Kick-off: pneumatic hand rehabilitation glove, right hand, size M

We sell online to people recovering from a stroke, and to the relatives who help them. They need a glove that closes and opens a weak hand again and again at home. It is a mid-priced product: cost matters, but a leaking glove that comes back costs us more. Plan for 20,000 a year.

**The hand.** 170 to 190 mm long, 80 to 90 mm across the palm, fingertips 15 to 17 mm wide. It may arrive clenched, and one helper must be able to put the glove on it.

**Motion.** From straight to a loose fist: at least 160° of curl over each finger's joints together, and 90° for the thumb. With the air off, the hand must not be held shut.

**Force.** A relaxed hand resists with up to 0.06 N m at a joint. The closed hand should also hold a light ball or cup of 0.3 kg, shared by five digits.

**Air.** Our desk unit gives +100 kPa and -60 kPa in turn, with relief at 130 kPa, from one socket. The socket has a 6.6 mm bore and a spring catch 3 mm inside its face. The unit stands up to 1 m from the hand.

**Therapy.** Any one digit can be taken out of the exercise by hand, without tools.

**On the hand.** Under 200 g. Nothing more than 30 mm above the backs of the fingers. Nothing hard on the palm side, so that the wearer can feel and hold things.

**Life and shipping.** 50,000 strokes, about a year of daily use. It travels by parcel and must survive a 1 m drop in its carton. A 30 N tug on the air line, as when a chair catches it, must not pull anything off.

Processes, materials and suppliers are open.

## Design

## What each finger asks of the air

Resistance is 0.06 N m at a joint. The 0.3 kg object adds 0.06 kg per digit: 0.59 N at about 50 mm from the knuckle of a curled finger, or 0.03 N m. Closing therefore needs 0.09 N m in the fist. Opening needs 0.06 N m right up to straight, where only vacuum helps.

## Bellows along the backs

The palm must stay soft, so the drive goes on the backs of the digits. Air cylinders with cords lose. At 12.75 mm above the cloth's middle, 202° of curl in the middle finger takes 3.53 rad x 12.75 = 45 mm of stroke. Five rigid cylinders of that stroke would fill the back of the hand, and a cord only pulls.

Moulded silicone tubes would bend, but with a 16 mm outside and a 2 mm wall the longest weighs about 21 g. Five approach half the mass limit, and a plain soft tube flattens under vacuum instead of shortening.

I choose a thin corrugated tube per digit, standing on brackets over cloth that cannot stretch. Pressure lengthens the tube and the digit curls. Vacuum shortens it and the digit opens.

## How high the tube stands

Crests are 16 mm across, roots 10.5 mm and the wall 0.45 mm. The mean inside diameter is 12.35 mm, so the air works on 120 mm². At 100 kPa that is 12 N.

The tube's axis stands 12 mm over 1.5 mm cloth, a lever of 12.75 mm to the cloth's middle. The 0.09 N m then takes 7 N, which leaves 5 N for bending the folds. At a 9 mm stand the same torque takes 9.2 N and leaves under 3 N.

At a 16 mm stand the tube must stretch more. The index's tightest section has 54° of bend, and its folds are 2.1 mm long on a straight finger. They would have to open to 6.1 mm in the fist, against 5.1 mm at a 12 mm stand, which strains them more.

## One tube per digit

The five digits have 33 sections between holders. Separate bellows would mean 66 sealed ends, and each is a possible return. Each tube is instead blow moulded in one piece, closed at its tip, with four folds per section and a plain 9 mm neck for each bracket. One seal per tube is left: the first neck is hot-sealed over about 4 mm onto an injection-moulded inlet nipple.

The tube is a soft ethylene copolymer (EVA) with a modulus of about 30 MPa. The nipple is LDPE, a close relative that can be heat-sealed to it. The tube's stiffness is the main risk. I estimate that the folds pull back with 3 to 5 N in the fist. At 150 MPa, about what ordinary LDPE has, that would become 15 to 25 N, more than the 12 N of thrust. The EVA's seal to the nipple, its least wall at 130 kPa and, since a softer tube flattens sooner, its shape at -60 kPa have to be tested.

The mould has the curve and length of the fist. A tube left so would hold the hand shut with the air off, so it is set straight and short in a warm sleeve. That is an extra hand operation.

## Holding the tube and its thrust

A closed ring with a 9.1 mm bore cannot pass over 16 mm crests, so the 28 brackets open to the side. A neck is squeezed 0.6 mm a side through a 7.8 mm throat. In the fist the pressurised tube pushes away from the hand, square to that throat, so it does not push itself out.

The ends take the full thrust, 15.6 N at 130 kPa. At the inlet, a base fitting has a 1.5 mm web between the nipple's collar and flange. At the fingertip, a cap holds a knob on the tube's closed end, for push and pull.

All holders are ABS, which springs for the snap and stands knocks in a parcel. With 560,000 brackets a year, injection moulding is the clear choice. They are drafted 1° each way from a parting in the middle.

A stud plate inside the cloth sends two prongs through it into each foot, where they are cemented. Base fittings and fingertip caps get 17.5 mm long plates, because the thrust tips them. The thumb's cap has a short one, 7 mm long, and tips more easily. At 130 kPa it takes 15.6 N x 14 mm = 0.22 N m, so it must get a longer plate when the cap is raised.

## Cloth that opens for a clenched hand

A pull-on glove would have to be threaded over clenched fingers. Here a one-piece wrap of 2 mm loop-faced neoprene covers the back and the thumb's base. A flap comes round the little finger's edge and hooks shut on the palm. Three tabs from the webs between digits pull back over the palm and seat the fingers in their pockets.

Each finger's back is a die-cut strip of jersey on neoprene with a woven scrim; if it stretched, the tube would lengthen without curling anything. Pockets, knuckle panel and wrap are shaped over forms, because they curve two ways. The finger pocket is 15 mm wide inside and stretches to fit.

## One hose, five digits

Branching one hose into five with tees takes four tees and 12 barbs. A PP distributor needs six. It lies in an ABS case of 45 x 67 x 16 mm behind the wrist, and moulded jaws pinch every line onto its stem.

Branches are bought 5 x 3 mm polyurethane tube, the hose 6 x 4 mm and 1.2 m long. Each branch passes a bought three-way stopcock with a quarter turn. Its handle lies along the tube when open; shut, it takes that digit out and lets its air off through a 1 mm vent. The glove carries no wires.

The acetal air plug has a 6.4 mm nose with an O-ring and a groove for the desk unit's catch. At 130 kPa the air pushes it out with 0.13 x 34.2 = 4.4 N, which the catch must hold.

## Assembly and service

Cloth is cut and shaped, and the holders on each digit are studded while its back is still open. Pockets are closed. Each tube is sealed to its nipple, leak-tested, set straight and snapped in from the side. The digits are then sewn to the wrap, and their rear holders studded to it. The distributor and its lines go into the case, two screws close it, and the link tubes are pushed on last. A leaking tube comes out the same way: pull its link tube off the barb and snap the necks out.

## Check against the brief

- **Curl:** the shape gives 178° at the least curled finger (34 + 39 + 60 + 26 + 19) and 102° at the thumb. To be tested in EVA; in ordinary LDPE the folds would stop the stroke early.
- **Closing force and 0.3 kg:** to be tested. The folds may take no more than 5 N. In EVA I estimate 3 to 5 N, which leaves little to spare, and at 5 N nothing; ordinary LDPE would take 15 N or more. If the first shots pull harder, the crests must be wider, for more thrust and softer folds.
- **Opening force:** 60 kPa x 120 mm² x 12.75 mm = 0.09 N m at straight, against 0.06. To be tested, since it relies on the warm set. A spastic finger that resists with more than 0.09 N m is not pulled fully straight.
- **Open with the air off:** to be tested. A digit whose stopcock is shut in the fist is vented too: the longest tube holds 120 mm² x 222 mm = 27 ml, which leaves through the 1 mm vent in under a second. How long the warm set lasts is unknown.
- **130 kPa:** to be tested. At 0.45 mm the hoop stress is 0.13 x 7.55 / 0.45 = 2.2 MPa. But blowing thins the wall most at the crests, which could burst. First shots are cut open. At 0.2 mm the stress would be 5 MPa, near which soft EVA yields, so the least wall that passes must be thicker and has to be found by test.
- **50,000 strokes:** to be tested. The folds strain EVA as far as LDPE, and that is hard. The strain at crests and roots has to be worked out before the moulds are cut.
- **Mass:** to be tested; a sister model's glove weighs 170 g.
- **Height over the fingers:** met, 14 + 9.75 + 1.5 + 1 = 26 mm at the tip cap, with cloth and stud plate, against 30.
- **Soft palm side:** met on the palm and the fingers; cloth, binding and hook tape lie there. Missed at the thumb's end, where the hard tip cap reaches over 2 mm below the pad. The thumb's tube must end higher, so that the cap clears the pad; whether 90° of curl and room for the folds remain has to be worked out.
- **Hand size and fitting a clenched hand:** to be tested with helpers.
- **One digit out:** met, by its stopcock. A two-way one, turned in the fist, would trap the digit's air and hold it shut even with the plug pulled; the three-way one vents the digit.
- **Desk unit:** met; the 6.4 mm nose enters the 6.6 mm socket, its groove lies 3 mm in, and the 1.2 m hose covers the 1 m reach.
- **30 N tug:** to be tested. The case hangs on its five branches, so a tug reaches all of them. A strap from case to cuff must take it instead.
- **1 m drop:** to be tested.
- **Cost:** not costed.

Two weak spots remain. If the index opens while the thumb stays shut, it pushes the thumb's tip cap aside. The instructions must have the thumb opened before its stopcock is shut, and the push on a thumb that stays clenched has to be worked out. And the base fitting holds its nipple sideways by only a 0.4 mm catch; it needs a clip across its throat.

Not yet in the model that follows:

- the higher thumb cap, which holds up the thumb's mould, and its longer stud plate
- the strap from case to cuff
- the clips on the base fittings

design.py (build123d, millimetres) builds the pieces and their assembly, and ends with product, the parts list, where each made piece names the folder of its shop programs. Its other words: bodies: what moves as one, the first standing still; joins: how the copies of a body hold; joints: a tree, each at 0 in the pose drawn; cables: drawn only; order: each copy with the way it comes from, and how far; show: about six seconds of the product at work; stands: false if it is held, hung or bolted down; mounted: what a wall, door or bench holds; slings: cloth or cord fast to two bodies; limbs: a latch, tab or flap that bends as part of its piece; yearly: how many are made in a year; spec: the ratings, loads, sizes and flows of such a product; drives: what moves each axis; tools: tool points with their payload. Part 1 of 2:

FILE: design.py
"""Pneumatic hand rehabilitation glove, right hand, size M, closed to a loose fist.

Five one-piece bellows stand on brackets along the backs of the digits. Pressure lengthens them over the cloth
and the fingers in it, and the hand closes; vacuum and the spring of their folds shorten them, and it opens. One hose
from the desk unit feeds a manifold, and each digit has a stopcock that takes it out of the exercise.
"""
import math
from collections import defaultdict, namedtuple
from functools import cache

from build123d import *

# ---------------------------------------------------------------- bellows
CREST_D, ROOT_D, NECK_D = 16, 10.5, 9
FOLDS = 4  # between two brackets
TUBE_WALL = 0.45
ROOT_R, CREST_R = 0.6, 0.8  # each round adds about its radius at a root, or takes it off at a crest, to or from the diameter at which its flanks would meet
NECK = 4  # the tube is straight so far on each side of a bracket's middle
STEM_D, KNOB_D, KNOB, KNOB_LEAN = 5.4, 8.4, 3, 0.4  # the closed end, which the tip cap holds
COLLAR, SPIGOT, SPIGOT_LEAD, SPIGOT_BORE = 1, 4.4, 0.6, 5.6  # the inlet nipple
FLANGE_D, FLANGE = 7.5, 1.2

# ---------------------------------------------------------------- brackets
STAND = 12  # from the tube's axis down to the cloth
BRACKET_W, BAND_R, FOOT_W = 7.5, 7.5, 15.5
SEAT_PLAY, MOUTH = 0.1, 9.6
CATCH, STIFF_CATCH = 0.6, 0.4  # on each side of a neck, which gives, and of the nipple and the stem
BAND, RELIEF_FROM, RELIEF_TO = 2.1, 125, 220  # behind the neck the band is thinner, and springs
WEB, WEB_PLAY = 1.5, 0.2  # the base fitting's back holds the nipple between collar and flange
CAP_STAND, CAP_RISE = 14, 2
CAP_BACK, CAP_LENGTH, CAP_CROWN, CAP_WALL = -1, 6.5, 2.5, 1.4
# A stud plate is bonded to the inside of the cloth under each foot. Its two prongs pierce the cloth and are cemented in the foot.
# The long ones take the tipping moment at the ends of a tube; at a fingertip, the pocket's nose is bonded round their rim
PLATE, PLATE_SIZE, LONG_PLATE_SIZE = 1, (7, 13, 2.5), (17.5, 15.2, 7)  # length, width and corner radius
PRONG_L, PRONG_W, PRONG_H, PRONG_POINT, PRONG_PITCH, PRONG_PLAY = 2.8, 1.2, 5, 1.2, 8, 0.05
FOOT_CORE = 5.8
DRAFT, PIN_DRAFT, NOTCH_R = 1, 0.6, 0.3

# ---------------------------------------------------------------- digits
# at: the tube's axis in the first bracket; lie: yaw, pitch and roll of the plane it curls in
# sections: length and bend of the tube from each bracket to the next, from the base fitting to the tip cap
# turn: so far the first section is turned out of that plane
# lean: the base fitting and the first bracket lean about the tube, to stand on the round of the hand
Digit = namedtuple("Digit", "at lie sections turn lean")
FINGERTIP = ((31, 26), (30.5, 19))
DIGITS = {
    "thumb": Digit((61, 15.5, 133), (4, -20.5, -96), ((30, 13), (29.5, 4.5), (29, 12), (32, 24), (30.5, 14), (28, 52)), 0, (24, 16)),
    "index": Digit((3, 37.5, 105), (-2.5, 10, -1), ((29, -16), (29.5, 45), (26.5, 18), (25.5, 21), (28.5, 54), *FINGERTIP), 0, (0, -8)),
    "middle": Digit((0, 38.5, 80.5), (3.5, 6, 3), ((29, -6), (34, 45), (31.5, 22), (30.5, 33), (35, 57), *FINGERTIP), 0, (-5, -4)),
    "ring": Digit((0, 38.5, 54.5), (5, 4.5, 9), ((29, -4), (32.5, 46), (30, 21), (29.5, 31), (34.5, 56), *FINGERTIP), 0, (0, 0)),
    "little": Digit((7.5, 19.5, 22), (7, -2.5, 22.5), ((29, 24), (29, 34), (33.5, 39), (34, 60), *FINGERTIP), 55.5, (38.5, 28.5)),
}
# section and share: where along the tube a joint of the wearer lies; opens and closes: its range from the fist
# splay: its axis leans about the digit and about its normal, so that the fingers fan out as they open
Bend = namedtuple("Bend", "name section share opens closes splay", defaults=[(0, 0)])
KNUCKLES = {
    "thumb": Bend("knuckle", 2, 0.25, 45, 0),
    "index": Bend("knuckle", 1, 0.4, 65, 5, (-4, 11)),
    "middle": Bend("knuckle", 1, 0.35, 65, 5, (1, 6)),
    "ring": Bend("knuckle", 1, 0.4, 65, 5, (1, 0)),
    "little": Bend("knuckle", 1, 0.45, 65, 5, (4, -20)),
}
OUTER_JOINTS = {
    "thumb": Bend("end joint", -2, 0.5, 60, 0),
    "index": Bend("middle joint", -3, 0.5, 85, 5, (-6, 3)),
    "middle": Bend("middle joint", -3, 0.5, 85, 5),
    "ring": Bend("middle joint", -3, 0.5, 85, 5, (3, -1)),
    "little": Bend("middle joint", -3, 0.5, 85, 5, (9, -6)),
}

# ---------------------------------------------------------------- finger cloth
# A digit's back is one piece of jersey on neoprene. A woven scrim in it keeps its length, so the tube bends it
BLUE, POCKET_CLOTH = 1.5, 1
# Each finger's back: its width on the thumb's side of the tube and on the other, the share of the knuckle's section at which it
# begins, and the slant of that edge, which butts against the knuckle panel. The little finger's laps under the panel
Back = namedtuple("Back", "inner outer root slant")
BACKS = {"index": Back(9.5, 8.5, 0.2, 13), "middle": Back(8.5, 8.5, 0.15, 10), "ring": Back(8.5, 8.5, 0.32, 10), "little": Back(8.5, 8.5, 0.4, 0)}
TIP_LENGTH, TIP_R = 12, 8
STALL_W, POCKET_H, POCKET_R, POCKET_FOLD_R = 17, 15, 7.5, 25  # snug on a finger of size M
POCKET_MOUTH = (-49, -23)  # its rim and its pad end here
THUMB_W, THUMB_R, THUMB_FLAT = 25, 8, 1
THUMB_SEAM_TILT, THUMB_SEAM_DROP = 26, 10  # the seam between back and pocket, from the second bracket
THUMB_ARCH_FROM, THUMB_ARCH_TO, THUMB_ARCH_H = 4, 32, 7  # the opening behind the pocket, along the seam
# The pocket is shallow where it lies on the index, and deepens from a slanted crease toward its mouth and the palm
THUMB_PAD_H, THUMB_PAD_R, THUMB_CREASE, THUMB_SLOPE, THUMB_SKEW = 3.5, 6, 49, 20, 45
CHIN_W, CHIN_R, CHIN_SLOPE, CHIN_LENGTH = 17, 2, 35, 9.5  # the pocket's nose runs on under the tip cap

# ---------------------------------------------------------------- hand wrap
BLACK, HOOK, TAPE, TAPE_W, PIPING = 2, 1, 0.8, 7, 5
PALM_Y, SEAM_Y = -5, 7
# The wrap is one piece, from the little finger's edge round the back and the thumb's base to the palm.
# The knuckle panel is sewn on ahead of it
WRAP_X, WRAP_YAW, WRAP_TILT, WRAP_ROLL = 21.5, 6, 5, 25
WRAP_L, KNUCKLE_L, KNUCKLE_W = 82.5, 29.5, 84
# The hand that the wrap is shaped on: at each x, (y, z) from the little finger's edge round the back to the palm.
# Its back and its thickness are those of a size M hand
LAST = {
    -14: ((0, 37), (6, 40), (13, 44), (22.5, 54.5), (24, 68), (24, 81), (23, 94),
          (22, 108), (21, 128), (16, 138), (7, 137.5), (1, 130.5), (PALM_Y, 112)),
    4: ((2, 26), (11, 32), (20.5, 40), (27, 55), (27.5, 68), (26.5, 81), (27, 94),
        (25, 108), (25, 127.5), (17.5, 138), (7.5, 136), (0, 128), (PALM_Y, 112)),
    30: ((2, 32.5), (13.5, 34.5), (23.5, 42.5), (30, 56.5), (31, 70), (30, 83), (29.5, 97),
         (27.5, 110), (29, 125), (17, 131), (7.5, 129), (2, 122), (PALM_Y, 110)),
    57: ((2, 34.5), (15, 39.5), (26.5, 46.5), (32.5, 58.5), (33, 71), (33.5, 82), (33.5, 94),
         (33, 105.5), (29.5, 118), (19, 120.5), (8, 123), (-1, 116), (PALM_Y, 103)),
    82: ((2, 40), (17, 41.5), (26, 49.5), (31.5, 60), (32.5, 70), (33, 80), (33, 90),
         (32, 99), (28.5, 105), (19, 107.5), (8, 111.5), (-1.5, 107.5), (PALM_Y, 96)),
    100: ((2, 42.5), (16.5, 44.5), (26.5, 51.5), (31.5, 61), (33, 70), (33.5, 79), (33.5, 88),
          (31, 97), (26.5, 103), (18, 105.5), (9, 109.5), (-0.5, 105.5), (PALM_Y, 92)),
    120: ((2, 43.5), (17, 45.5), (27, 53), (31.5, 62), (33, 70), (33, 79), (33, 88),
          (31, 94), (26, 99), (18, 101), (9, 101), (0, 98.5), (PALM_Y, 90)),
}
LAST_PALM_Z = 48
CUFF_EDGE = ((104.5, 56), (110.5, 64), (115, 74), (117, 86), (115.5, 98), (113, 108), (112, 114))  # the binding on the palm side, as (x, z)
CUFF_STITCH_Z = 104
FLAP_Y = PALM_Y - HOOK - BLACK
FLAP_X, FLAP_Z, FLAP_TILT, FLAP_R = 7, 42.5, 8, 13
FLAP_LENGTH, FLAP_H, FLAP_END_R = 97, 53, 33
FLAP_FRONT, FLAP_FRONT_R = 26, 14
FLAP_HOOK_AT, FLAP_HOOK = (66, 81), (50, 16)
TAB_Y = FLAP_Y - HOOK - BLUE
TAB_X, TAB_ROOT_W, TAB_TAPER, TAB_SHOULDER_R = 20, 5, 12, 6
Tab = namedtuple("Tab", "z tilt length width hook_at hook")
TABS = {
    "Wide": Tab(98, -6, 69, 29, 42, (26, 15)),
    "Middle": Tab(73.5, -4.5, 63, 15, 41, (25, 9)),
    "Lower": Tab(48.5, 3, 64, 14, 41, (25, 9)),
}
# Each tab's root runs on to a web between two digits and steps aside into it, curves round it, and goes on to the
# knuckle panel
TabRoot = namedtuple("TabRoot", "reach aside radius angle tail rise")
TAB_ROOTS = {"Wide": TabRoot(0, 10.5, 8, 90, 26, 3), "Middle": TabRoot(22, -9, 16.5, 165, 21, 0), "Lower": TabRoot(21, -1.5, 15, 167, 18, 2)}
HOOK_R = 3
THREAD, STITCH, STITCH_PITCH = 0.5, 2, 3.2
BINDING_PITCH, STITCH_IN = 4, 4
OVERLOCK, ZIGZAG_W, ZIGZAG_ANGLES = 1.2, 3, range(24, 100, 8)  # round the thumb, from its bracket down

# ---------------------------------------------------------------- air lines
TUBE_D, TUBE_BORE = 5, 3
HOSE_D, HOSE_BORE = 6, 4
BARB, BARB_STEM = 6.5, 3
STEM_OVER, BARB_OVER, TIP_OVER = 0.4, 0.8, 0.2  # over the tube's bore
BARB_BORE = {TUBE_BORE: 1.7, HOSE_BORE: 2.4}  # at the tip
BARREL_D, BARREL_H, KEY_D = 10.5, 10, 7
VALVE_PORT, VALVE_PORT_D, VALVE_BORE = 6, 5.4, 2
VALVE_VENT = 1  # a hole in the barrel's side, which the key joins to the digit's port when it is shut
HUB_D, HUB_H, HUB_HOLE_D = 9, 2.5, 4
HANDLE, HANDLE_W, HANDLE_H = 27, 3.5, 1.8
KEY_HEAD_D, KEY_HEAD = 8.5, 1
VALVE_TURN, LUG_ANGLE, LUG_H = 90, 30, 1.5
# Each stopcock: its place, the way from the digit to the manifold, and the way its handle faces.
VALVES = {
    "thumb": ((110, 47, 99), (1, 9, -3.5), (5, 2, 5)),
    "index": ((67, 51, 100), (10, 5, -8), (0, 3, 1)),
    "middle": ((62, 49, 75), (10, 2, -6.5), (0, 1, 0)),
    "ring": ((62, 44.5, 53), (10, 0, -3), (0, 4, -1)),
    "little": ((68, 26, 32), (10, 3, 0.5), (0, 1, -4)),
}

# The manifold hangs on its five branches, clear of the cuff
MANIFOLD_AT, MANIFOLD_TILT, MANIFOLD_YAW, MANIFOLD_ROLL = (118, 43, 46.5), 13, 3, 52
CASE_L, CASE_W, CASE_H, CASE_BULGE = 45, 67, 16, 4
CASE_R, CASE_EDGE_R, CASE_TAPER, CASE_WALL = 3.5, 0.8, 3, 2
FACE_IN, FACE_DEPTH = 5, 0.3  # the sunk field in the lid
NOTCH_PLAY, NOTCH_LEAN = 0.1, 5  # the lid's notches for the lines
CASE_PLAY = 0.15  # round the base in the lid, and round the gallery in its cradles
PORT_Z, PORT_PITCH, GALLERY_X = 6.5, 13, 10.5
GALLERY_D, GALLERY_BORE, GALLERY_OPEN, GALLERY_SHUT, GALLERY_END = 8, 5.4, 25, 23.5, 1.6
PORT_ROOT = 5.5
STOPPER, STOPPER_HEAD = 2, 1.2
RIB, RIB_L, RIB_GAP = 1.2, 11, 1
# Jaws in base and lid, which the screws draw shut, pinch each line on its stem behind the barb; a second pair grips the
# hose where it leaves
CLAMP_L, CLAMP_GAP, PINCH, GRIP_X = 8, 0.4, 0.25, -15
SCREW_X, SCREW_Y = -2.5, 26
SCREW_D, SCREW_L, SCREW_HEAD_D, SCREW_HEAD = 2.2, 9.5, 4.2, 1.8
CUP_D, CUP_BORE, CUP_H, CUP_FLOOR = 7.6, 4.8, 3.4, 1.4
BOSS_D, PILOT_D, CLEAR_D = 4.6, 1.8, 2.5
# Each barb of the distributor: its place along the gallery in pitches, the way it points, and the bore of its tube
Port = namedtuple("Port", "pitches angle bore")
PORTS = {"thumb": Port(1.5, 90, TUBE_BORE), "index": Port(1.5, 0, TUBE_BORE), "middle": Port(0.5, 0, TUBE_BORE),
         "ring": Port(-0.5, 0, TUBE_BORE), "little": Port(-1.5, 0, TUBE_BORE), "hose": Port(-1.5, 180, HOSE_BORE)}

# The hose is 1.2 m long and is drawn cut short
GRIP_D, GRIP_CORE_D, GRIP_RIBS, GRIP_RIB, GRIP_PITCH = 11, 7, 4, 1.6, 3.4
NOSE_D, NOSE, NOSE_LEAD = 6.4, 11, 0.6
RING_BORE, RING_CORD = 4, 1.5  # O-ring 4 x 1.5
GROOVE_D, GROOVE_W, GROOVE_AT = 4.2, 2, 7  # the ring is squeezed 18% in the socket
DETENT_AT, DETENT_W, DETENT = 3, 0.8, 0.5
PLUG_AT, PLUG_YAW = (181, 50, GRIP_D / 2), 45
HOSE_SLACK = 13
GRIP = (GRIP_RIBS - 1) * GRIP_PITCH + GRIP_RIB

BLUE_CLOTH, BLACK_CLOTH, BLACK_PLASTIC = "#1733b5 fabric", "#141416 fabric", "#1c1c1e plastic"
ON_BASE = (Align.CENTER, Align.CENTER, Align.MIN)
FAR = 300


# ================================================================ where things stand
def bend_radius(section):
    length, bend = section
    return (length - 2 * NECK) / math.radians(bend)


def along(section, share):
    """The tube's axis at that share of a section's folds, from the bracket behind it: X ahead, Z off the hand."""
    r = bend_radius(section)
    return Pos(NECK, 0, -r) * Rot(0, section[1] * share, 0) * Pos(0, 0, r)


def across(section):
    """From one bracket to the next."""
    return along(section, 1) * Pos(NECK, 0, 0)


@cache
def stations(digit):
    """The tube's axis in the base fitting, in each bracket, and in the tip cap."""
    at, (yaw, pitch, roll), (first, *others), turn, _ = DIGITS[digit]
    start = Pos(at) * Rot(0, -pitch, 0) * Rot(0, 0, yaw) * ON_BACK * Rot(roll, 0, 0)
    found = [start * Rot(turn, 0, 0) * across(first).inverse(), start]
    for section in others:
        found.append(found[-1] * across(section))
    return found


def holders(digit):
    """The places of base fitting, brackets and tip cap."""
    (base, first, *others), (_, _, _, turn, lean) = stations(digit), DIGITS[digit]
    return [base * Rot(lean[0] - turn, 0, 0), first * Rot(lean[1], 0, 0), *others]


def bend_place(digit, bend):
    """The tube's axis over one of the wearer's joints."""
    return stations(digit)[:-1][bend.section] * along(DIGITS[digit].sections[bend.section], bend.share)


def bend_axis(digit, bend):
    """That place, with Y along the joint's axis."""
    about, fan = bend.splay
    return bend_place(digit, bend) * Rot(about, 0, fan)


def tube_place(digit):
    """A tube's own origin lies over the outer joint."""
    return bend_place(digit, OUTER_JOINTS[digit])


def tip_place(digit):
    """A back's own origin lies on its face, under the tip cap."""
    return stations(digit)[-1] * Pos(0, 0, -CAP_STAND)


def valve_place(digit):
    at, way, face = (Vector(v) for v in VALVES[digit])
    return Plane(at, x_dir=way, z_dir=way.cross(face).cross(way)).location


ON_BACK = Plane((0, 0, 0), x_dir=(-1, 0, 0), z_dir=(0, 1, 0)).location
ON_PALM = Plane((0, 0, 0), x_dir=(-1, 0, 0), z_dir=(0, -1, 0)).location
FOOT, TURNED = Pos(0, 0, -STAND), Rot(0, 0, 180)
THUMB_SEAM = stations("thumb")[2] * FOOT * Rot(0, THUMB_SEAM_TILT, 0) * Pos(0, 0, -THUMB_SEAM_DROP)
FLAP_PLACE = Pos(FLAP_X, FLAP_Y, FLAP_Z) * Rot(0, -FLAP_TILT, 0) * Plane((0, 0, 0), x_dir=(0, 0, -1), z_dir=(0, -1, 0)).location
WRAP_Z = FLAP_Z - FLAP_R + (WRAP_X - FLAP_X) * math.tan(math.radians(FLAP_TILT))  # on the palm flap's seam
KNUCKLE_PLACE = Pos(WRAP_X, SEAM_Y, WRAP_Z) * Rot(0, 0, WRAP_YAW) * Rot(0, WRAP_TILT, 0)
WRAP_PLACE = KNUCKLE_PLACE * Rot(WRAP_ROLL, 0, 0)
MANIFOLD = Pos(MANIFOLD_AT) * Rot(0, MANIFOLD_TILT, 0) * Rot(0, 0, MANIFOLD_YAW) * ON_BACK * Rot(MANIFOLD_ROLL, 0, 0)
GALLERY = Pos(GALLERY_X, 0, PORT_Z)
PLUG = Pos(PLUG_AT) * Rot(0, 0, PLUG_YAW)
BASE_WEB = WEB - BRACKET_W / 2  # its front face
INLET = BASE_WEB + WEB_PLAY + COLLAR  # where the tube begins
NIPPLE_ROOT = -BRACKET_W / 2 - WEB_PLAY - FLANGE  # where its branch ends
CAP_MIDDLE = CAP_BACK + CAP_LENGTH / 2


def tab_place(name):
    return Pos(TAB_X, TAB_Y, TABS[name].z) * Rot(0, -TABS[name].tilt, 0) * ON_PALM


# ================================================================ bellows
def fold_corners(section, closed):
    """A section's outline before it is rounded, as place on the axis, diameter and radius. The last one ends in stem and knob."""
    corners = [(Pos(), NECK_D, 0), (along(section, 0), NECK_D, ROOT_R)]
    for k in range(FOLDS):
        corners += [(along(section, (k + 0.5) / FOLDS), CREST_D + CREST_R, CREST_R),
                    (along(section, (k + 1) / FOLDS), ROOT_D - ROOT_R if k < FOLDS - 1 else NECK_D, ROOT_R)]
    shoulder, knob = CAP_BACK - WEB_PLAY, CAP_BACK + CAP_WALL + WEB_PLAY
    tip = [(shoulder - KNOB_LEAN, NECK_D), (shoulder, STEM_D), (knob, STEM_D), (knob + KNOB_LEAN, KNOB_D),
           (knob + KNOB - KNOB_LEAN, KNOB_D), (knob + KNOB, STEM_D / 2)]
    return corners + [(across(section) * Pos(x, 0, 0), d, ROOT_R) for x, d in (tip if closed else [(0, NECK_D)])]


def fold_line(corners, side, wall):
    """That outline along the top or the bottom of the tube, drawn in by wall: three points at each round, and its end."""
    line = [(place * Pos(0, 0, side * d / 2)).position for place, d, _ in corners]
    ways = [(b - a).normalized() for a, b in zip(line, line[1:])]
    inward = [way.cross(Vector(0, -side, 0)) for way in ways]
    points = []
    for p, (_, _, radius), before, after, m, n in zip(line[1:], corners[1:], ways, ways[1:], inward, inward[1:]):
        hollow = math.copysign(1, after.dot(m))  # 1 at a crest, whose centre lies inside the tube
        centre, reach = p + (m + n) * hollow * radius / (1 + m.dot(n)), wall - hollow * radius
        points += [centre + way.normalized() * reach for way in (m, m + n, n)]
    return points + [line[-1] + inward[-1] * wall]


def tube_body(digit, wall=0, past=0):
    """A tube as a solid, drawn in by wall and lengthened at its inlet by past: lofted through circles, round and flank in turn."""
    sections, own = DIGITS[digit].sections, tube_place(digit).inverse()
    rings = [(own * stations(digit)[0] * Pos(INLET - past, 0, 0), Vector(0, 0, NECK_D / 2 - wall), Vector(0, 0, wall - NECK_D / 2))]
    for k, (at, section) in enumerate(zip(stations(digit), sections), 1):
        lines = [fold_line(fold_corners(section, k == len(sections)), side, wall) for side in (1, -1)]
        rings += [(own * at, top, low) for top, low in zip(*lines)][:None if k == len(sections) else -1]
    circles = []
    for at, top, low in rings:
        plane = Plane(at * Plane((top + low) / 2, z_dir=Vector(0, 1, 0).cross(top - low)).location)
        seam = Vector(0, 1, 0) - plane.z_dir * plane.z_dir.Y
        circles.append(Wire.make_circle((top - low).length / 2, Plane(plane.origin, x_dir=seam, z_dir=plane.z_dir)))
    spans = [circles[:2]] + [span for k in range(1, len(circles) - 1, 3) for span in (circles[k:k + 3], circles[k + 2:k + 4])]
    return Solid(Shell([Face(circles[0]), *(Shell.make_loft(span).face() for span in spans), Face(circles[-1])])).fix()


def bellows(digit):
    """One closed tube: a plain neck for each bracket, four folds between two necks, and a knob for the tip cap."""
    outside, room = tube_body(digit), tube_body(digit, TUBE_WALL, past=1)
    with BuildPart() as part:
        add(outside)
        add(room, mode=Mode.SUBTRACT)
    return part.part


def make_thumb_bellows():
    return bellows("thumb")


def make_index_bellows():
    return bellows("index")


def make_middle_bellows():
    return bellows("middle")


def make_ring_bellows():
    return bellows("ring")


def make_little_bellows():
    return bellows("little")


def turned(points, notches=()):
    """A round body about X from its outline, as (x, diameter), with the notches among its corners rounded."""
    with BuildPart() as part:
        with BuildSketch() as outline:
            Polygon(*((x, d / 2) for x, d in points), align=None)
            for x, d in notches:
                fillet(outline.vertices().sort_by_distance((x, d / 2, 0))[0], NOTCH_R)
        revolve(axis=Axis.X)
    return part.part


def barb_outline(bore, root, way=1):
    """A barb for a tube of that bore, from its root to its tip."""
    return [(root, bore + STEM_OVER), (root + way * BARB_STEM, bore + STEM_OVER),
            (root + way * BARB_STEM, bore + BARB_OVER), (root + way * BARB, bore + TIP_OVER)]


def draft(depth):
    """What a core pin loses of its diameter over that depth."""
    return 2 * depth * math.tan(math.radians(PIN_DRAFT))


def nipple_bore(past=0):
    """The air way through the nipple, which narrows toward the barb."""
    tip, bore, waist, mouth = NIPPLE_ROOT - BARB, BARB_BORE[TUBE_BORE], INLET - COLLAR / 2, INLET + SPIGOT
    return turned([(tip, 0), (tip, bore), (waist, bore + draft(waist - tip)), (INLET + COLLAR, SPIGOT_BORE - draft(SPIGOT - COLLAR)),
                   (mouth + past, SPIGOT_BORE + draft(past)), (mouth + past, 0)], [(INLET + COLLAR, SPIGOT_BORE)])


def make_inlet_nipple():
    """A spigot onto which a hot collet seals the tube's first neck; collar, waist and flange for the base fitting's web;
    a barb for the branch."""
    bore, shoulder, flange, lean = NECK_D - 2 * TUBE_WALL, INLET - COLLAR, NIPPLE_ROOT + FLANGE, draft(FLANGE_D / 2)
    spigot = [(INLET + SPIGOT, bore - SPIGOT_LEAD), (INLET + SPIGOT - SPIGOT_LEAD, bore), (INLET, bore)]
    outside = turned([(INLET + SPIGOT, 0), *spigot, (INLET, NECK_D), (shoulder, NECK_D), (shoulder, STEM_D), (flange, STEM_D),
                      (flange - lean, FLANGE_D), (NIPPLE_ROOT + lean, FLANGE_D), *barb_outline(TUBE_BORE, NIPPLE_ROOT, -1), (NIPPLE_ROOT - BARB, 0)],
                     [(shoulder, STEM_D), (flange, STEM_D), (NIPPLE_ROOT, TUBE_BORE)])
    air_way = nipple_bore()
    with BuildPart() as part:
        add(outside)
        add(air_way, mode=Mode.SUBTRACT)
    return part.part


# ================================================================ brackets
def arch(radius, stand=STAND, rise=0):
    """A bracket seen along the tube: a round band on a flat foot."""
    with BuildSketch(Plane.YZ) as sketch:
        with BuildLine():
            foot = Line((-FOOT_W / 2, -stand), (FOOT_W / 2, -stand))
            band = ThreePointArc((radius, rise), (0, rise + radius), (-radius, rise))
            Line(foot @ 1, band @ 0)
            Line(band @ 1, foot @ 0)
        make_face()
    return sketch.sketch


def keyhole(neck, catch):
    """The seat of a neck, which snaps in from the thumb's side through a flared throat."""
    seat, throat, mouth = (neck + SEAT_PLAY) / 2, neck / 2 - catch, MOUTH / 2
    with BuildSketch(Plane.YZ) as sketch:
        Circle(seat)
        Polygon((0, -throat), (seat, -throat), (FOOT_W / 2 + 1, -mouth), (FOOT_W / 2 + 1, mouth), (seat, throat), (0, throat), align=None)
    return sketch.sketch


def sector(radius, start, angle):
    with BuildSketch() as sketch:
        with BuildLine():
            rim = CenterArc((0, 0), radius, start, angle)
            Polyline(rim @ 1, (0, 0), rim @ 0)
        make_face()
    return sketch.sketch


def prong_room(length, width, sole, low, high):
    """A drafted pocket over a sole at that height, from low to high, in which prongs of that size have their play."""
    with BuildPart() as part:
        for z in (low, high):
            play = PRONG_PLAY + draft(FOOT_CORE / 2 - z) / 2
            with BuildSketch(Plane.XY.offset(sole + z)):
                RectangleRounded(length + 2 * play, width + 2 * play, NOTCH_R + play)
        loft()
    return part.part


def foot_core(below=0):
    """The pocket in a foot, whose ends take the prongs."""
    room = prong_room(PRONG_L, PRONG_PITCH + PRONG_W, -STAND, -below, FOOT_CORE)
    with BuildPart() as part:
        add(room)
        fillet(part.faces().sort_by(Axis.Z)[-1].edges(), NOTCH_R - PRONG_PLAY)
    return part.part


def bracket(parting, halves):
    """Drafted both ways from where it is parted: the front and the back half each have a length along the tube, and a seat."""
    with BuildSketch(Plane.YZ) as relief:
        add(sector(BAND_R - BAND, RELIEF_FROM, RELIEF_TO - RELIEF_FROM))
        fillet(relief.vertices().sort_by_distance((0, 0, 0))[1:], 2 * NOTCH_R)
    outline, core, at = arch(BAND_R), foot_core(), Pos(parting, 0, 0)
    with BuildPart() as part:
        for length, seat in halves:
            extrude(at * outline, length, taper=DRAFT)
            for opening in (seat, relief.sketch):
                extrude(at * opening, length, taper=-DRAFT, mode=Mode.SUBTRACT)
        add(core, mode=Mode.SUBTRACT)
    return part.part


def make_bracket():
    seat = keyhole(NECK_D, CATCH)
    return bracket(0, [(BRACKET_W / 2, seat), (-BRACKET_W / 2, seat)])


def make_base_fitting():
    """A bracket with a web at its back."""
    return bracket(BASE_WEB, [(BRACKET_W - WEB, keyhole(NECK_D, STIFF_CATCH)), (-WEB, keyhole(STEM_D + WEB_PLAY, 0))])


def cap_seat():
    """The seat for the tube's stem in the tip cap's back wall, open to the side."""
    seat = Pos(CAP_BACK, 0, 0) * keyhole(STEM_D + draft(CAP_WALL), STIFF_CATCH)
    with BuildPart() as part:
        extrude(seat, CAP_WALL + WEB_PLAY, taper=PIN_DRAFT)
    return part.part


def cap_side(back, wall, y=0):
    """The tip cap seen from the side, or the room inside its wall: square at the back, crowned in front."""
    high, low, front = CAP_RISE + FOOT_W / 2 - wall, wall - CAP_STAND, CAP_BACK + CAP_LENGTH - wall * 0.8
    with BuildSketch(Plane.XZ.offset(-y)) as sketch:
        with BuildLine():
            crown = ThreePointArc((front, high), (CAP_BACK + CAP_LENGTH + CAP_CROWN - wall, (high + low) / 2), (front, low))
            Polyline(crown @ 1, (back, low), (back, high), crown @ 0)
        make_face()
        if wall > 0:
            fillet(sketch.vertices(), NOTCH_R)
    return sketch.sketch


def cap_slot(reach=FOOT_W):
    """The tip cap's hollow for the knob, open to the side."""
    r, back = FOOT_W / 2 - CAP_WALL - SEAT_PLAY, CAP_BACK + CAP_WALL
    flare = draft(reach + r) / 2
    ends = [cap_side(back, CAP_WALL, -r), cap_side(back - flare, CAP_WALL - flare, reach)]
    with BuildPart() as part:
        loft(ends)
        with BuildSketch(Plane.YZ.shift_origin((0, 0, CAP_RISE))):
            Circle(r)
            Polygon((-r, 0), (0.2 - r, -2 * STAND), (reach, -2 * STAND), (reach, r + draft(reach) / 2), (0, r), align=None)
        extrude(amount=STAND, both=True, mode=Mode.INTERSECT)
    return part.part


def cap_cores(below=0):
    """Two slots for the prongs through the tip cap's floor."""
    slot = prong_room(PRONG_L, PRONG_W, -CAP_STAND, -below, CAP_WALL + NOTCH_R)
    with BuildPart() as part:
        with Locations((CAP_MIDDLE, PRONG_PITCH / 2), (CAP_MIDDLE, -PRONG_PITCH / 2)):
            add(slot)
    return part.part


def make_tip_cap():
    """The tube's shoulder pushes on its back wall, and the knob pulls on it."""
    outline, side = Pos(CAP_BACK, 0, 0) * arch(FOOT_W / 2, CAP_STAND, CAP_RISE), cap_side(2 * CAP_BACK, -SEAT_PLAY)
    rooms = [cap_seat(), cap_slot(), cap_cores()]
    with BuildPart() as part:
        extrude(outline, 2 * CAP_LENGTH, taper=PIN_DRAFT)
        extrude(side, FOOT_W, both=True, mode=Mode.INTERSECT)
        add(rooms, mode=Mode.SUBTRACT)
    return part.part


def stud_plate(size):
    """Its face lies on the cloth; the prongs are pointed like a chisel."""
    with BuildPart() as part:
        with BuildSketch():
            RectangleRounded(*size)
        extrude(amount=-PLATE, taper=5 * DRAFT)
        for side in (1, -1):
            for z, loss in ((0, 0), (PRONG_H - PRONG_POINT, draft(PRONG_H - PRONG_POINT)), (PRONG_H, PRONG_W / 2 - SEAT_PLAY)):
                with BuildSketch(Plane.XY.offset(z)):
                    with Locations((0, side * PRONG_PITCH / 2)):
                        RectangleRounded(PRONG_L - loss, PRONG_W - loss, NOTCH_R)
            loft(ruled=True)
    return part.part


def make_stud_plate():
    return stud_plate(PLATE_SIZE)


def make_long_stud_plate():
    return stud_plate(LONG_PLATE_SIZE)


# ================================================================ cloth that is cut flat and curved
# at: where the curve begins on the outer face, X along the cloth, Y along the curve's axis, Z outward
Roll = namedtuple("Roll", "at radius angle thickness")


def rolled(roll, lead, tail, width):
    """Cloth that runs flat for lead, curves, and runs flat for tail."""
    def spot(angle, depth, on=0):
        a, r = math.radians(angle), roll.radius - depth
        return r * math.sin(a) + on * math.cos(a), r * math.cos(a) - roll.radius - on * math.sin(a)

    t, end = roll.thickness, roll.angle
    with BuildPart() as part:
        with BuildSketch(Plane(roll.at * Plane.XZ.location)):
            with BuildLine():
                for depth in (0, t):
                    ThreePointArc(spot(0, depth), spot(end / 2, depth), spot(end, depth))
                for angle, on in ((0, -lead), (end, tail)):
                    Polyline(spot(angle, 0), *([spot(angle, 0, on), spot(angle, t, on)] if on else []), spot(angle, t))
            make_face()
        extrude(amount=width / 2, both=True)
    return part.part


def on_roll(roll, share, depth=0):
    """The place at that share of a curve, so deep under its outer face."""
    return roll.at * Pos(0, 0, -roll.radius) * Rot(0, roll.angle * share, 0) * Pos(0, 0, roll.radius - depth)


def back_rolls(digit, first, flat=NECK):
    """The curves of a digit's back, from that section on. It is flat under each foot, and the tip cap's foot lies deeper."""
    sections, rolls = DIGITS[digit].sections, []
    for k in range(first, len(sections)):
        bend, deeper = math.radians(sections[k][1]), CAP_STAND - STAND if k == len(sections) - 1 else 0
        radius = bend_radius(sections[k]) - STAND + (NECK - flat) / math.tan(bend / 2) - deeper / (1 - math.cos(bend))
        rolls.append(Roll(stations(digit)[k] * Pos(flat, 0, -STAND), radius, sections[k][1], BLUE))
    return rolls


def finger_rolls(digit):
    """The curves of a finger's back from its knuckle on, seen from its tip."""
    return [roll._replace(at=tip_place(digit).inverse() * roll.at) for roll in back_rolls(digit, 1)]


def finger_root(digit):
    """The rear edge of a finger's back runs along this Y."""
    return on_roll(finger_rolls(digit)[0], BACKS[digit].root) * Rot(0, 0, BACKS[digit].slant)


def side_view(place):
    return place.position.X, place.position.Z


def back_line(rolls, depth, end):
    """Curves and flats seen from the side, so deep under the cloth's face, and a last flat up to end."""
    with BuildLine() as line:
        arcs = [ThreePointArc(*(side_view(on_roll(roll, share, depth)) for share in (0, 0.5, 1))) for roll in rolls]
        for arc, ahead in zip(arcs, [*(arc @ 0 for arc in arcs[1:]), end]):
            Line(arc @ 1, ahead)
    return line.line


def finger_back(digit):
    """One strip with a round end, cut flat. It rests flat, and is rolled only to the curve that the fist gives it"""
    (inner, outer, *_), rolls = BACKS[digit], finger_rolls(digit)
    faces = [back_line(rolls, depth, (TIP_LENGTH, -depth)) for depth in (0, BLUE)]
    with BuildPart() as part:
        with BuildSketch(Plane.XZ.offset(-inner)):
            with BuildLine():
                add(faces)
                Line(*(side_view(on_roll(rolls[0], 0, depth)) for depth in (0, BLUE)))
                Line((TIP_LENGTH, 0), (TIP_LENGTH, -BLUE))
            make_face()
        extrude(amount=inner + outer)
        fillet(part.edges().filter_by(Axis.Z).filter_by_position(Axis.Z, -BLUE, 0).group_by(Axis.X)[-1], TIP_R)
        with Locations(finger_root(digit)):
            Box(STAND, 2 * STALL_W, STAND, align=(Align.MAX, Align.CENTER, Align.CENTER), mode=Mode.SUBTRACT)
    return part.part


def make_index_back():
    return finger_back("index")


def make_middle_back():
    return finger_back("middle")


def make_ring_back():
    return finger_back("ring")


def make_little_back():
    return finger_back("little")


def cord(path):
    """A seam, drawn as one cord"""
    with BuildPart() as part:
        with BuildSketch(Plane(path @ 0, z_dir=path % 0)):
            Circle(OVERLOCK / 2)
        sweep(path=path)
    return part.part


def make_finger_overlock(digit):
    """Out along one edge of a finger's back, round its end, and home along the other."""
    (first, *others), root, depth = finger_rolls(digit), BACKS[digit].root, OVERLOCK / 3
    rolls = [first._replace(at=on_roll(first, root), angle=first.angle * (1 - root)), *others]
    inner, outer, tip, r = (size - OVERLOCK / 4 for size in (*BACKS[digit][:2], TIP_LENGTH, TIP_R))
    line = back_line(rolls, depth, (TIP_LENGTH - TIP_R, -depth))
    with BuildLine() as end:
        FilletPolyline(*((x, y, -depth) for x, y in ((0, inner), (tip, inner), (tip, -outer), (0, -outer))), radius=r)
    sides = [edge for y in (inner, -outer) for edge in (Plane.XZ.offset(-y) * line).edges()]
    return cord(Wire(sides + list(end.edges().sort_by(Axis.X)[2:])))


# ================================================================ cloth that is shaped over a last
POCKET_ROLLS = finger_rolls("middle")[-len(FINGERTIP):]  # alike on all fingers


def pocket_body(wall=0):
    """The pad side of a finger's last two bones."""
    deep, nose = BLUE + POCKET_H - wall, TIP_LENGTH - wall
    pad = Plane(on_roll(POCKET_ROLLS[0], 0, deep))
    fold, start = pad.origin - pad.x_dir * (pad.origin.Z + deep) / pad.x_dir.Z, pad.origin - pad.x_dir * 2 * POCKET_H
    with BuildPart() as part:
        with BuildSketch(Plane.XZ) as side:
            Polygon((start.X, start.Z), (fold.X, -deep), (nose, -deep), (nose, POCKET_H), (start.X, POCKET_H), align=None)
            fillet(side.vertices().sort_by_distance((fold.X, -deep, 0))[0], POCKET_FOLD_R + wall)
        extrude(amount=STALL_W / 2 - wall, both=True)
        fillet(part.edges().filter_by(Axis.Z).group_by(Axis.X)[-1], TIP_R - wall)
        rim = part.edges().filter_by(lambda e: e.bounding_box().max.Z < 0 and e.center().X > start.X + 1)
        fillet(rim.filter_by(lambda e: e.bounding_box().size.Y < STALL_W / 2), POCKET_R - wall)
    return part.part


def pocket_outline():
    """A pocket seen from the side: all that lies under the finger's back."""
    rim, start = back_line(POCKET_ROLLS, BLUE, (FAR, -BLUE)), on_roll(POCKET_ROLLS[0], 0, BLUE)
    behind = side_view(start * Pos(-2 * POCKET_H, 0, 0))
    with BuildSketch(Plane.XZ) as sketch:
        with BuildLine():
            add(rim)
            Polyline(side_view(start), behind, (behind[0], -FAR), (FAR, -FAR), (FAR, -BLUE))
        make_face()
    return sketch.sketch


def panel(outside, room, low, high):
    """The cloth between two bodies, trimmed square from low to high."""
    with BuildPart() as part:
        with Locations(low):
            Box(*(b - a for a, b in zip(low, high)), align=Align.MIN)
        add(outside, mode=Mode.INTERSECT)
        add(room, mode=Mode.SUBTRACT)
    return part.part


def trimmed(cloth, outline):
    """A digit's cloth, cut to its side view."""
    with BuildPart() as part:
        add(cloth)
        extrude(outline, THUMB_W, both=True, mode=Mode.INTERSECT)
    return part.part


def make_finger_pocket():
    """Sewn along both edges of the back and round its end."""
    x, z = POCKET_MOUTH
    return trimmed(panel(pocket_body(), pocket_body(POCKET_CLOTH), (x, -FAR, z), (FAR, FAR, 0)), pocket_outline())


THUMB_ROLLS = [roll._replace(at=THUMB_SEAM.inverse() * roll.at) for roll in back_rolls("thumb", 2, THUMB_FLAT)]
THUMB_TIP = THUMB_SEAM.inverse() * tip_place("thumb")
THUMB_NOSE = Plane(THUMB_TIP).origin.X - Plane(THUMB_TIP).origin.Z * Plane(THUMB_TIP).x_dir.X / Plane(THUMB_TIP).x_dir.Z  # on the seam


def thumb_body(wall=0):
    """The back of the thumb: its line follows the feet of the brackets."""
    root = on_roll(THUMB_ROLLS[0], 0, wall)
    start, end = side_view(root * Pos(-2 * NECK, 0, 0)), side_view(THUMB_TIP * Pos(2 * THUMB_R, 0, -wall))
    line = back_line(THUMB_ROLLS, wall, end)
    with BuildPart() as part:
        with BuildSketch(Plane.XZ):
            with BuildLine():
                add(line)
                Polyline(end, (start[0], end[1]), start, side_view(root))
            make_face()
        extrude(amount=THUMB_W / 2 - wall, both=True)
        sides = part.edges().filter_by(lambda e: abs(abs(e.center().Y) - (THUMB_W / 2 - wall)) < 1e-3)
        fillet(sides.filter_by(lambda e: e.center().X > start[0] + 1 and e.center().Z > end[1] + 1), THUMB_R - wall)
    return part.part


def thumb_outline():
    """The thumb's back seen from the side: all that lies over its seam, and over the arch behind the pocket."""
    with BuildSketch(Plane.XZ) as sketch:
        with BuildLine():
            arc = ThreePointArc((THUMB_ARCH_FROM, 0), ((THUMB_ARCH_FROM + THUMB_ARCH_TO) / 2, THUMB_ARCH_H), (THUMB_ARCH_TO, 0))
            Polyline(arc @ 1, (FAR, 0), (FAR, FAR), (-FAR, FAR), (-FAR, 0), arc @ 0)
        make_face()
    return sketch.sketch


def make_thumb_back():
    """One piece from the wrap to the tip."""
    return trimmed(panel(thumb_body(), thumb_body(BLUE), (0, -FAR, 0), (FAR, FAR, FAR)), thumb_outline())


def thumb_chin(wall=0):
    """The pocket's nose, flat under the tip cap's foot and a little shorter than a fingertip."""
    top, centre = (Vector(side_view(THUMB_TIP * Pos(x, 0, -CHIN_R))) for x in (-THUMB_R, CHIN_LENGTH - CHIN_R))
    back = centre + Vector(-1 / math.tan(math.radians(CHIN_SLOPE)), 1) * (top.Y - centre.Y)
    with BuildPart() as part:
        with BuildSketch(Plane.XZ):
            Polygon(top, back, centre, align=None)
        extrude(amount=CHIN_W / 2 - CHIN_R, both=True)
        offset(amount=CHIN_R - wall)
    return part.part


def thumb_pocket_body(wall=0):
    """The pad side of the thumb."""
    chin, start, nose = thumb_chin(wall), THUMB_ARCH_TO - NECK, THUMB_NOSE - POCKET_CLOTH / 2 - wall
    slope, skew = (math.tan(math.radians(angle)) for angle in (THUMB_SLOPE, THUMB_SKEW))
    crease = (THUMB_CREASE - wall * slope / 2, wall - THUMB_PAD_H)
    with BuildPart() as part:
        with BuildSketch(Plane.XZ) as side:
            Polygon((0, crease[1] - crease[0] * slope), crease, (FAR, crease[1]), (FAR, THUMB_R), (0, THUMB_R), align=None)
            fillet(side.vertices().sort_by_distance((*crease, 0))[0], POCKET_FOLD_R + wall)
        extrude(amount=THUMB_W, dir=(skew, 1, 0), both=True)
        with BuildSketch() as plan:
            with Locations((start, 0)):
                Rectangle(nose - start, THUMB_W - 2 * wall, align=(Align.MIN, Align.CENTER))
            fillet(plan.vertices().group_by(Axis.X)[-1], THUMB_R - wall)
        extrude(amount=THUMB_W, both=True, mode=Mode.INTERSECT)
        rim = part.edges().filter_by(lambda e: e.bounding_box().max.Z < 0)
        fillet(rim.filter_by(lambda e: e.bounding_box().size.Y < THUMB_W - THUMB_R), THUMB_PAD_R - wall)
        add(chin)
    return part.part


def make_thumb_pocket():
    return panel(thumb_pocket_body(), thumb_pocket_body(POCKET_CLOTH), (THUMB_ARCH_TO, -FAR, -FAR), (FAR, FAR, 0))


def make_thumb_overlock():
    """Over both arches of the thumb's back, along its pocket, past the tip cap's foot and round the pocket's nose."""
    half, span, tip = THUMB_W / 2, THUMB_ARCH_TO - THUMB_ARCH_FROM, THUMB_TIP * Pos(0, FOOT_W / 2, -OVERLOCK / 3)
    arch_r = span ** 2 / (8 * THUMB_ARCH_H) + THUMB_ARCH_H / 2
    shoulder = span / 2 - arch_r * math.tan(math.atan2(THUMB_ARCH_H, span / 2))
    corners = [*((Vector(x, half, THUMB_ARCH_H), 0.8 * arch_r) for x in (THUMB_ARCH_FROM + shoulder, THUMB_ARCH_TO - shoulder)),
               (Vector(THUMB_ARCH_TO, half, 0), CHIN_R), (Vector(THUMB_NOSE - 1.5 * THUMB_R, half, 0), THUMB_R),
               *(((tip * Pos(x, 0, 0)).position, CHIN_R) for x in (CAP_BACK + CAP_LENGTH - CHIN_R, CHIN_LENGTH - OVERLOCK / 2))]
    points, radii = zip(*corners, *((Vector(p.X, -p.Y, p.Z), r) for p, r in corners[::-1]))
    with BuildLine() as path:
        FilletPolyline((THUMB_ARCH_FROM, half, 0), *points, (THUMB_ARCH_FROM, -half, 0), radius=radii)
    return cord(path.wire())


def last_outline(x, offset, steps=48):
    """The hand seen from the arm at x, grown by offset. The corner under the palm flap is cut off."""
    back = Edge.make_spline([Vector(x, y, z) for y, z in LAST[x]], [Vector(0, 1, 0), Vector(0, 0, -1)], scale=False)
    guide = Wire([back, Edge.make_line(back @ 1, (x, PALM_Y, LAST_PALM_Z))])
    spots = [guide @ (k / steps) + (guide % (k / steps)).cross(Vector(1, 0, 0)) * offset for k in range(steps + 1)]
    ways = [guide % end * (guide.length / steps) for end in (0, 1)]
    return Wire([Edge.make_spline(spots, ways, parameters=list(range(steps + 1)), scale=False), Edge.make_line(spots[-1], spots[0])])


@cache
def last(offset=0):
    """The outside of the wrap, grown by offset."""
    return Solid.make_loft([last_outline(x, offset) for x in LAST])


def make_wrap():
    own = WRAP_PLACE.inverse()
    return panel(own * last(), own * last(-BLACK), (0, 0, -FAR), (WRAP_L, FAR, FAR))


def make_knuckle_panel():
    own = KNUCKLE_PLACE.inverse()
    return panel(own * last(), own * last(-BLACK), (-KNUCKLE_L, 0, -FAR), (0, FAR, KNUCKLE_W))


def stitches(line):
    """Where the needle goes through a binding."""
    count = round(line.length / BINDING_PITCH)
    return [line @ ((k + 0.5) / count) for k in range(count)]

def make_cuff_binding():
    """Folded over the wrap's rear edge. On the palm side it swells out, and runs in under the palm flap."""
    outside, room, face = last(TAPE), last(-BLACK), last()
    with BuildPart() as band:
        with BuildSketch(Plane.XZ.offset(-SEAM_Y)):
            with BuildLine():
                edge, inner = (Spline(*((x - width, z) for x, z in CUFF_EDGE)) for width in (0, TAPE_W))
                Line(edge @ 0, inner @ 0)
                Line(edge @ 1, inner @ 1)
            make_face()
            with Locations(*(p - Vector(STITCH_IN, 0) for p in stitches(edge) if p.Y < CUFF_STITCH_Z)):
                Circle(THREAD, mode=Mode.SUBTRACT)
        extrude(amount=FAR)
        with BuildPart() as back:
            with Locations(KNUCKLE_PLACE * Pos(WRAP_L + TAPE, 0, 0)):
                Box(TAPE_W, FAR, FAR, align=(Align.MAX, Align.CENTER, Align.CENTER))
            split(bisect_by=Plane.ZX.offset(SEAM_Y))
    with BuildPart() as cloth:
        add(face)
        split(bisect_by=Plane(KNUCKLE_PLACE * Plane.YZ.offset(WRAP_L).location), keep=Keep.BOTTOM)
    with BuildPart() as part:
        add(band.part)
        add(outside, mode=Mode.INTERSECT)
        add(room, mode=Mode.SUBTRACT)
        add(cloth.part, mode=Mode.SUBTRACT)
    return part.part


# ================================================================ palm flap and tabs
FLAP_ROLL = Roll(Pos(0, FLAP_LENGTH / 2, 0), FLAP_R, 90, BLACK)
FLAP_TAIL = SEAM_Y - FLAP_Y - FLAP_R


def flap_outline():
    with BuildSketch() as sketch:
        Polygon((3 * FLAP_R, 0), (3 * FLAP_R, FLAP_LENGTH), (-FLAP_H, FLAP_LENGTH), (-FLAP_H, FLAP_FRONT), (-FLAP_R / 2, 0), align=None)
        top = sketch.vertices().group_by(Axis.X)[0].sort_by(Axis.Y)
        fillet(top[-1], FLAP_END_R)
        fillet(sketch.vertices().filter_by_position(Axis.X, -FAR, 0).sort_by(Axis.Y)[:2], FLAP_FRONT_R)
    return sketch.sketch


def make_palm_flap():
    """Comes round the little finger's edge and closes the wrap over the thumb flap."""
    cloth, outline = rolled(FLAP_ROLL, FLAP_H + 1, FLAP_TAIL, FLAP_LENGTH + 2), flap_outline()
    with BuildPart() as part:
        add(cloth)
        extrude(outline, FAR, both=True, mode=Mode.INTERSECT)
    return part.part


def make_flap_binding():
    tape = rolled(Roll(FLAP_ROLL.at * Pos(0, 0, TAPE), FLAP_R + TAPE, 90, TAPE), FLAP_H + 1, FLAP_TAIL, FLAP_LENGTH + 2)
    outline = flap_outline()
    inside, holes = offset(outline, -TAPE_W), [p for p in stitches(offset(outline, -STITCH_IN).wire()) if p.X < FLAP_R * 0.7]
    with BuildPart() as part:
        add(tape)
        extrude(outline, FAR, both=True, mode=Mode.INTERSECT)
        extrude(inside, FAR, both=True, mode=Mode.SUBTRACT)
        with Locations(*holes):
            Cylinder(THREAD, 2 * FLAP_R, mode=Mode.SUBTRACT)
    return part.part


def tab_roll(name):
    root = TAB_ROOTS[name]
    return Roll(Pos(root.reach, -root.aside, 0), root.radius, root.angle, BLUE)


def tab_tail(name):
    """Where a tab's root leaves its curve."""
    return on_roll(tab_roll(name), 1)


def tab(name):
    """Sewn behind the web between two digits; pulled back over the palm it seats the fingers in their pockets."""
    t, root = TABS[name], TAB_ROOTS[name]
    half, narrow, shoulder = t.width / 2, TAB_ROOT_W / 2, root.reach - TAB_TAPER
    curve = rolled(tab_roll(name), 0, 0, TAB_ROOT_W)
    with BuildPart() as part:
        with BuildSketch() as outline:
            with BuildLine():
                end = ThreePointArc((half - t.length, half), (-t.length, 0), (half - t.length, -half))
                Polyline(end @ 1, (shoulder, -half), (root.reach, -root.aside - narrow),
                         (root.reach, -root.aside + narrow), (shoulder, half), end @ 0)
            make_face()
            fillet(outline.vertices().group_by(Axis.X)[1], TAB_SHOULDER_R)
        extrude(amount=-BLUE)
        add(curve)
        with BuildSketch(Plane(tab_tail(name))):
            Polygon((0, -narrow), (root.tail, -narrow - root.rise), (root.tail, narrow - root.rise), (0, narrow), align=None)
        extrude(amount=-BLUE)
    return part.part


def make_wide_tab():
    return tab("Wide")


def make_middle_tab():
    return tab("Middle")


def make_lower_tab():
    return tab("Lower")


def hook_patch(size):
    with BuildPart() as part:
        with BuildSketch():
            RectangleRounded(*size, HOOK_R)
        extrude(amount=HOOK)
    return part.part


def make_wide_hook_patch():
    return hook_patch(TABS["Wide"].hook)


def make_narrow_hook_patch():
    return hook_patch(TABS["Middle"].hook)


def make_flap_hook_patch():
    return hook_patch(FLAP_HOOK)


def box_stitch(size):
    """The seam round a hook patch: the thread lies in the tab's face and comes up at each stitch."""
    length, width = (s - 2 * THREAD for s in size)
    with BuildSketch() as path:
        RectangleRounded(length, width, HOOK_R - THREAD)
    line = path.sketch.wire()
    count = round(line.length / STITCH_PITCH)
    with BuildPart() as part:
        with BuildSketch(Plane.XY.offset(-THREAD / 5)):
            RectangleRounded(length + THREAD, width + THREAD, HOOK_R - THREAD / 2)
            RectangleRounded(length - THREAD, width - THREAD, HOOK_R - 1.5 * THREAD, mode=Mode.SUBTRACT)
        extrude(amount=-THREAD / 2)
        with Locations(*(Plane(line @ (k / count), x_dir=line % (k / count), z_dir=(0, 0, 1)).location for k in range(count))):
            Box(STITCH, THREAD * 1.2, THREAD)
    return part.part


def make_wide_stitch():
    return box_stitch(TABS["Wide"].hook)


def make_narrow_stitch():
    return box_stitch(TABS["Middle"].hook)


# ================================================================ stopcocks
def make_valve_body():
    ports = turned([(0, 0), (0, VALVE_PORT_D), (VALVE_PORT, VALVE_PORT_D), *barb_outline(TUBE_BORE, VALVE_PORT), (VALVE_PORT + BARB, 0)])
    notch = Pos(0, 0, BARREL_H / 2) * sector(BARREL_D, 45 - LUG_ANGLE / 2, VALVE_TURN + LUG_ANGLE)
    with BuildPart() as part:
        Cylinder(BARREL_D / 2, BARREL_H, rotation=(0, 0, 90))
        with PolarLocations(0, 2):
            add(ports)
        Cylinder(KEY_D / 2, BARREL_H, rotation=(0, 0, 90), mode=Mode.SUBTRACT)
        Cylinder(VALVE_BORE / 2, FAR, rotation=(0, 90, 0), mode=Mode.SUBTRACT)
        extrude(notch, -LUG_H, mode=Mode.SUBTRACT)
        with Locations((0, -BARREL_D / 2, 0)):
            Cylinder(VALVE_VENT / 2, BARREL_D, rotation=(90, 0, 0), mode=Mode.SUBTRACT)
    return part.part


def make_valve_key():
    """Open with the handle along the tube; its lug stops it after a quarter turn, where its side bore vents the digit."""
    top = BARREL_H / 2
    lug = Pos(0, 0, top) * sector(HUB_D / 2, 45 - LUG_ANGLE / 2, LUG_ANGLE)
    with BuildPart() as part:
        Cylinder(KEY_D / 2, BARREL_H, rotation=(0, 0, -90))
        with Locations((0, 0, -top - KEY_HEAD)):
            Cylinder(KEY_HEAD_D / 2, KEY_HEAD, align=ON_BASE)
        with Locations((0, 0, top)):
            Cylinder(HUB_D / 2, HUB_H, align=ON_BASE)
        extrude(lug, 0.2 - LUG_H)
        with BuildSketch(Plane.XY.offset(top + HUB_H)):
            SlotOverall(HANDLE, HANDLE_W)
        extrude(amount=-HANDLE_H)
        with Locations((0, 0, top)):
            Cylinder(HUB_HOLE_D / 2, HUB_H, align=ON_BASE, mode=Mode.SUBTRACT)
        with Locations((0, KEY_D / 2, 0)):
            Cylinder(VALVE_VENT / 2, KEY_D, rotation=(90, 0, 0), mode=Mode.SUBTRACT)
        Cylinder(VALVE_BORE / 2, FAR, rotation=(0, 90, 0), mode=Mode.SUBTRACT)
    return part.part


# ================================================================ manifold
def port_place(port):
    """On the gallery's axis, with X toward the barb."""
    return Pos(0, port.pitches * PORT_PITCH, 0) * Rot(0, 0, port.angle)


def gallery_pin(past=0):
    """The gallery's bore, which narrows toward its shut end."""
    floor, mouth = GALLERY_END - GALLERY_SHUT, GALLERY_OPEN + past
    corner = (floor, GALLERY_BORE - draft(GALLERY_OPEN - floor))
    return Rot(0, 0, -90) * turned([(floor, 0), corner, (mouth, GALLERY_BORE + draft(past)), (mouth, 0)], [corner])


def port_pin(port, past=0):
    """The air way through one barb."""
    d, tip = BARB_BORE[port.bore], PORT_ROOT + BARB
    return port_place(port) * turned([(0, 0), (0, d - draft(tip)), (tip + past, d + draft(past)), (tip + past, 0)])


def make_distributor():
    """One gallery with four barbs toward the fingers, one at its end for the thumb, and one for the hose."""
    barbs = [port_place(port) * turned([(0, 0), (0, port.bore + 2), (PORT_ROOT, port.bore + 2), *barb_outline(port.bore, PORT_ROOT),
                                        (PORT_ROOT + BARB, 0)], [(PORT_ROOT, port.bore)]) for port in PORTS.values()]
    bores = [gallery_pin(), *(port_pin(port) for port in PORTS.values())]
    with BuildPart() as part:
        with Locations((0, (GALLERY_SHUT - GALLERY_OPEN) / 2, 0)):
            Cylinder(GALLERY_D / 2, GALLERY_OPEN + GALLERY_SHUT, rotation=(90, 0, 90))
        add(barbs)
        fillet(part.edges(Select.NEW), 2 * NOTCH_R)
        add(bores, mode=Mode.SUBTRACT)
    return part.part


def make_stopper():
    """Welded into the open end of the gallery."""
    d = GALLERY_BORE - 0.1
    return turned([(STOPPER_HEAD, 0), (STOPPER_HEAD, GALLERY_D), (0, GALLERY_D), (0, d), (0.4 - STOPPER, d), (-STOPPER, d - 0.5),
                   (-STOPPER, d - 2.2), (0, d - 2.4), (0, 0)])


def case_plan(inset=0):
    """The case seen from above: straight at front and rear, bulging at both ends."""
    x, y = CASE_L / 2 - inset, CASE_W / 2 - inset
    corner = y - CASE_BULGE * (2 * x / CASE_L) ** 2
    with BuildSketch() as sketch:
        with BuildLine():
            ends = [ThreePointArc((side * x, side * corner), (0, side * y), (-side * x, side * corner)) for side in (1, -1)]
            Line(ends[0] @ 1, ends[1] @ 0)
            Line(ends[1] @ 1, ends[0] @ 0)
        make_face()
        fillet(sketch.vertices(), max(CASE_R - inset, CASE_R / 3))
    return sketch.sketch


def case_body(wall=0):
    plan = case_plan(wall)
    with BuildPart() as part:
        extrude(plan, CASE_H - wall, dir=(0, 0, 1), taper=CASE_TAPER)
        fillet(part.faces().sort_by(Axis.Z)[-1].edges(), CASE_EDGE_R)
    return part.part


def cradles(start, end):
    """Two ribs from start to end in height, hollowed for the gallery."""
    with BuildPart() as part:
        with BuildSketch(Plane.XY.offset(start)):
            with Locations((GALLERY_X, PORT_PITCH), (GALLERY_X, -PORT_PITCH)):
                Rectangle(RIB_L, RIB + 0.2)
        extrude(amount=end - start, taper=PIN_DRAFT)
        with Locations((GALLERY_X, 0, PORT_Z)):
            Cylinder(GALLERY_D / 2 + CASE_PLAY, CASE_W, rotation=(90, 0, 0), mode=Mode.SUBTRACT)
    return part.part


def jaws(start, end):
    """Ribs from start to end in height, each hollowed a little less than its line is thick."""
    spots = [(GALLERY * port_place(port) * Pos(PORT_ROOT + BARB_STEM / 2, 0, 0), port.bore) for port in PORTS.values()]
    spots += [(Pos(GRIP_X, 0, PORT_Z) * port_place(PORTS["hose"]), HOSE_BORE)]
    with BuildPart() as part:
        for at, bore in spots:
            with BuildSketch(Plane(at).offset(start - PORT_Z)):
                SlotOverall(CLAMP_L, RIB + 0.2, rotation=90)
            extrude(amount=end - start, taper=PIN_DRAFT)
            with Locations(at):
                Cylinder((bore + TUBE_D - TUBE_BORE) / 2 - PINCH, 2 * RIB, rotation=(0, 90, 0), mode=Mode.SUBTRACT)
    return part.part


SCREWS = [(SCREW_X, SCREW_Y), (SCREW_X, -SCREW_Y)]


def in_case(port):
    """From a barb's root to the outside of the case."""
    return {0: CASE_L / 2 - GALLERY_X, 90: CASE_W / 2 - port.pitches * PORT_PITCH, 180: CASE_L / 2 + GALLERY_X}[port.angle] - PORT_ROOT


def lid_field():
    plan = Pos(0, 0, CASE_H - FACE_DEPTH) * case_plan(FACE_IN)
    with BuildPart() as part:
        extrude(plan, CASE_WALL, dir=(0, 0, 1), taper=-CASE_TAPER)
    return part.part
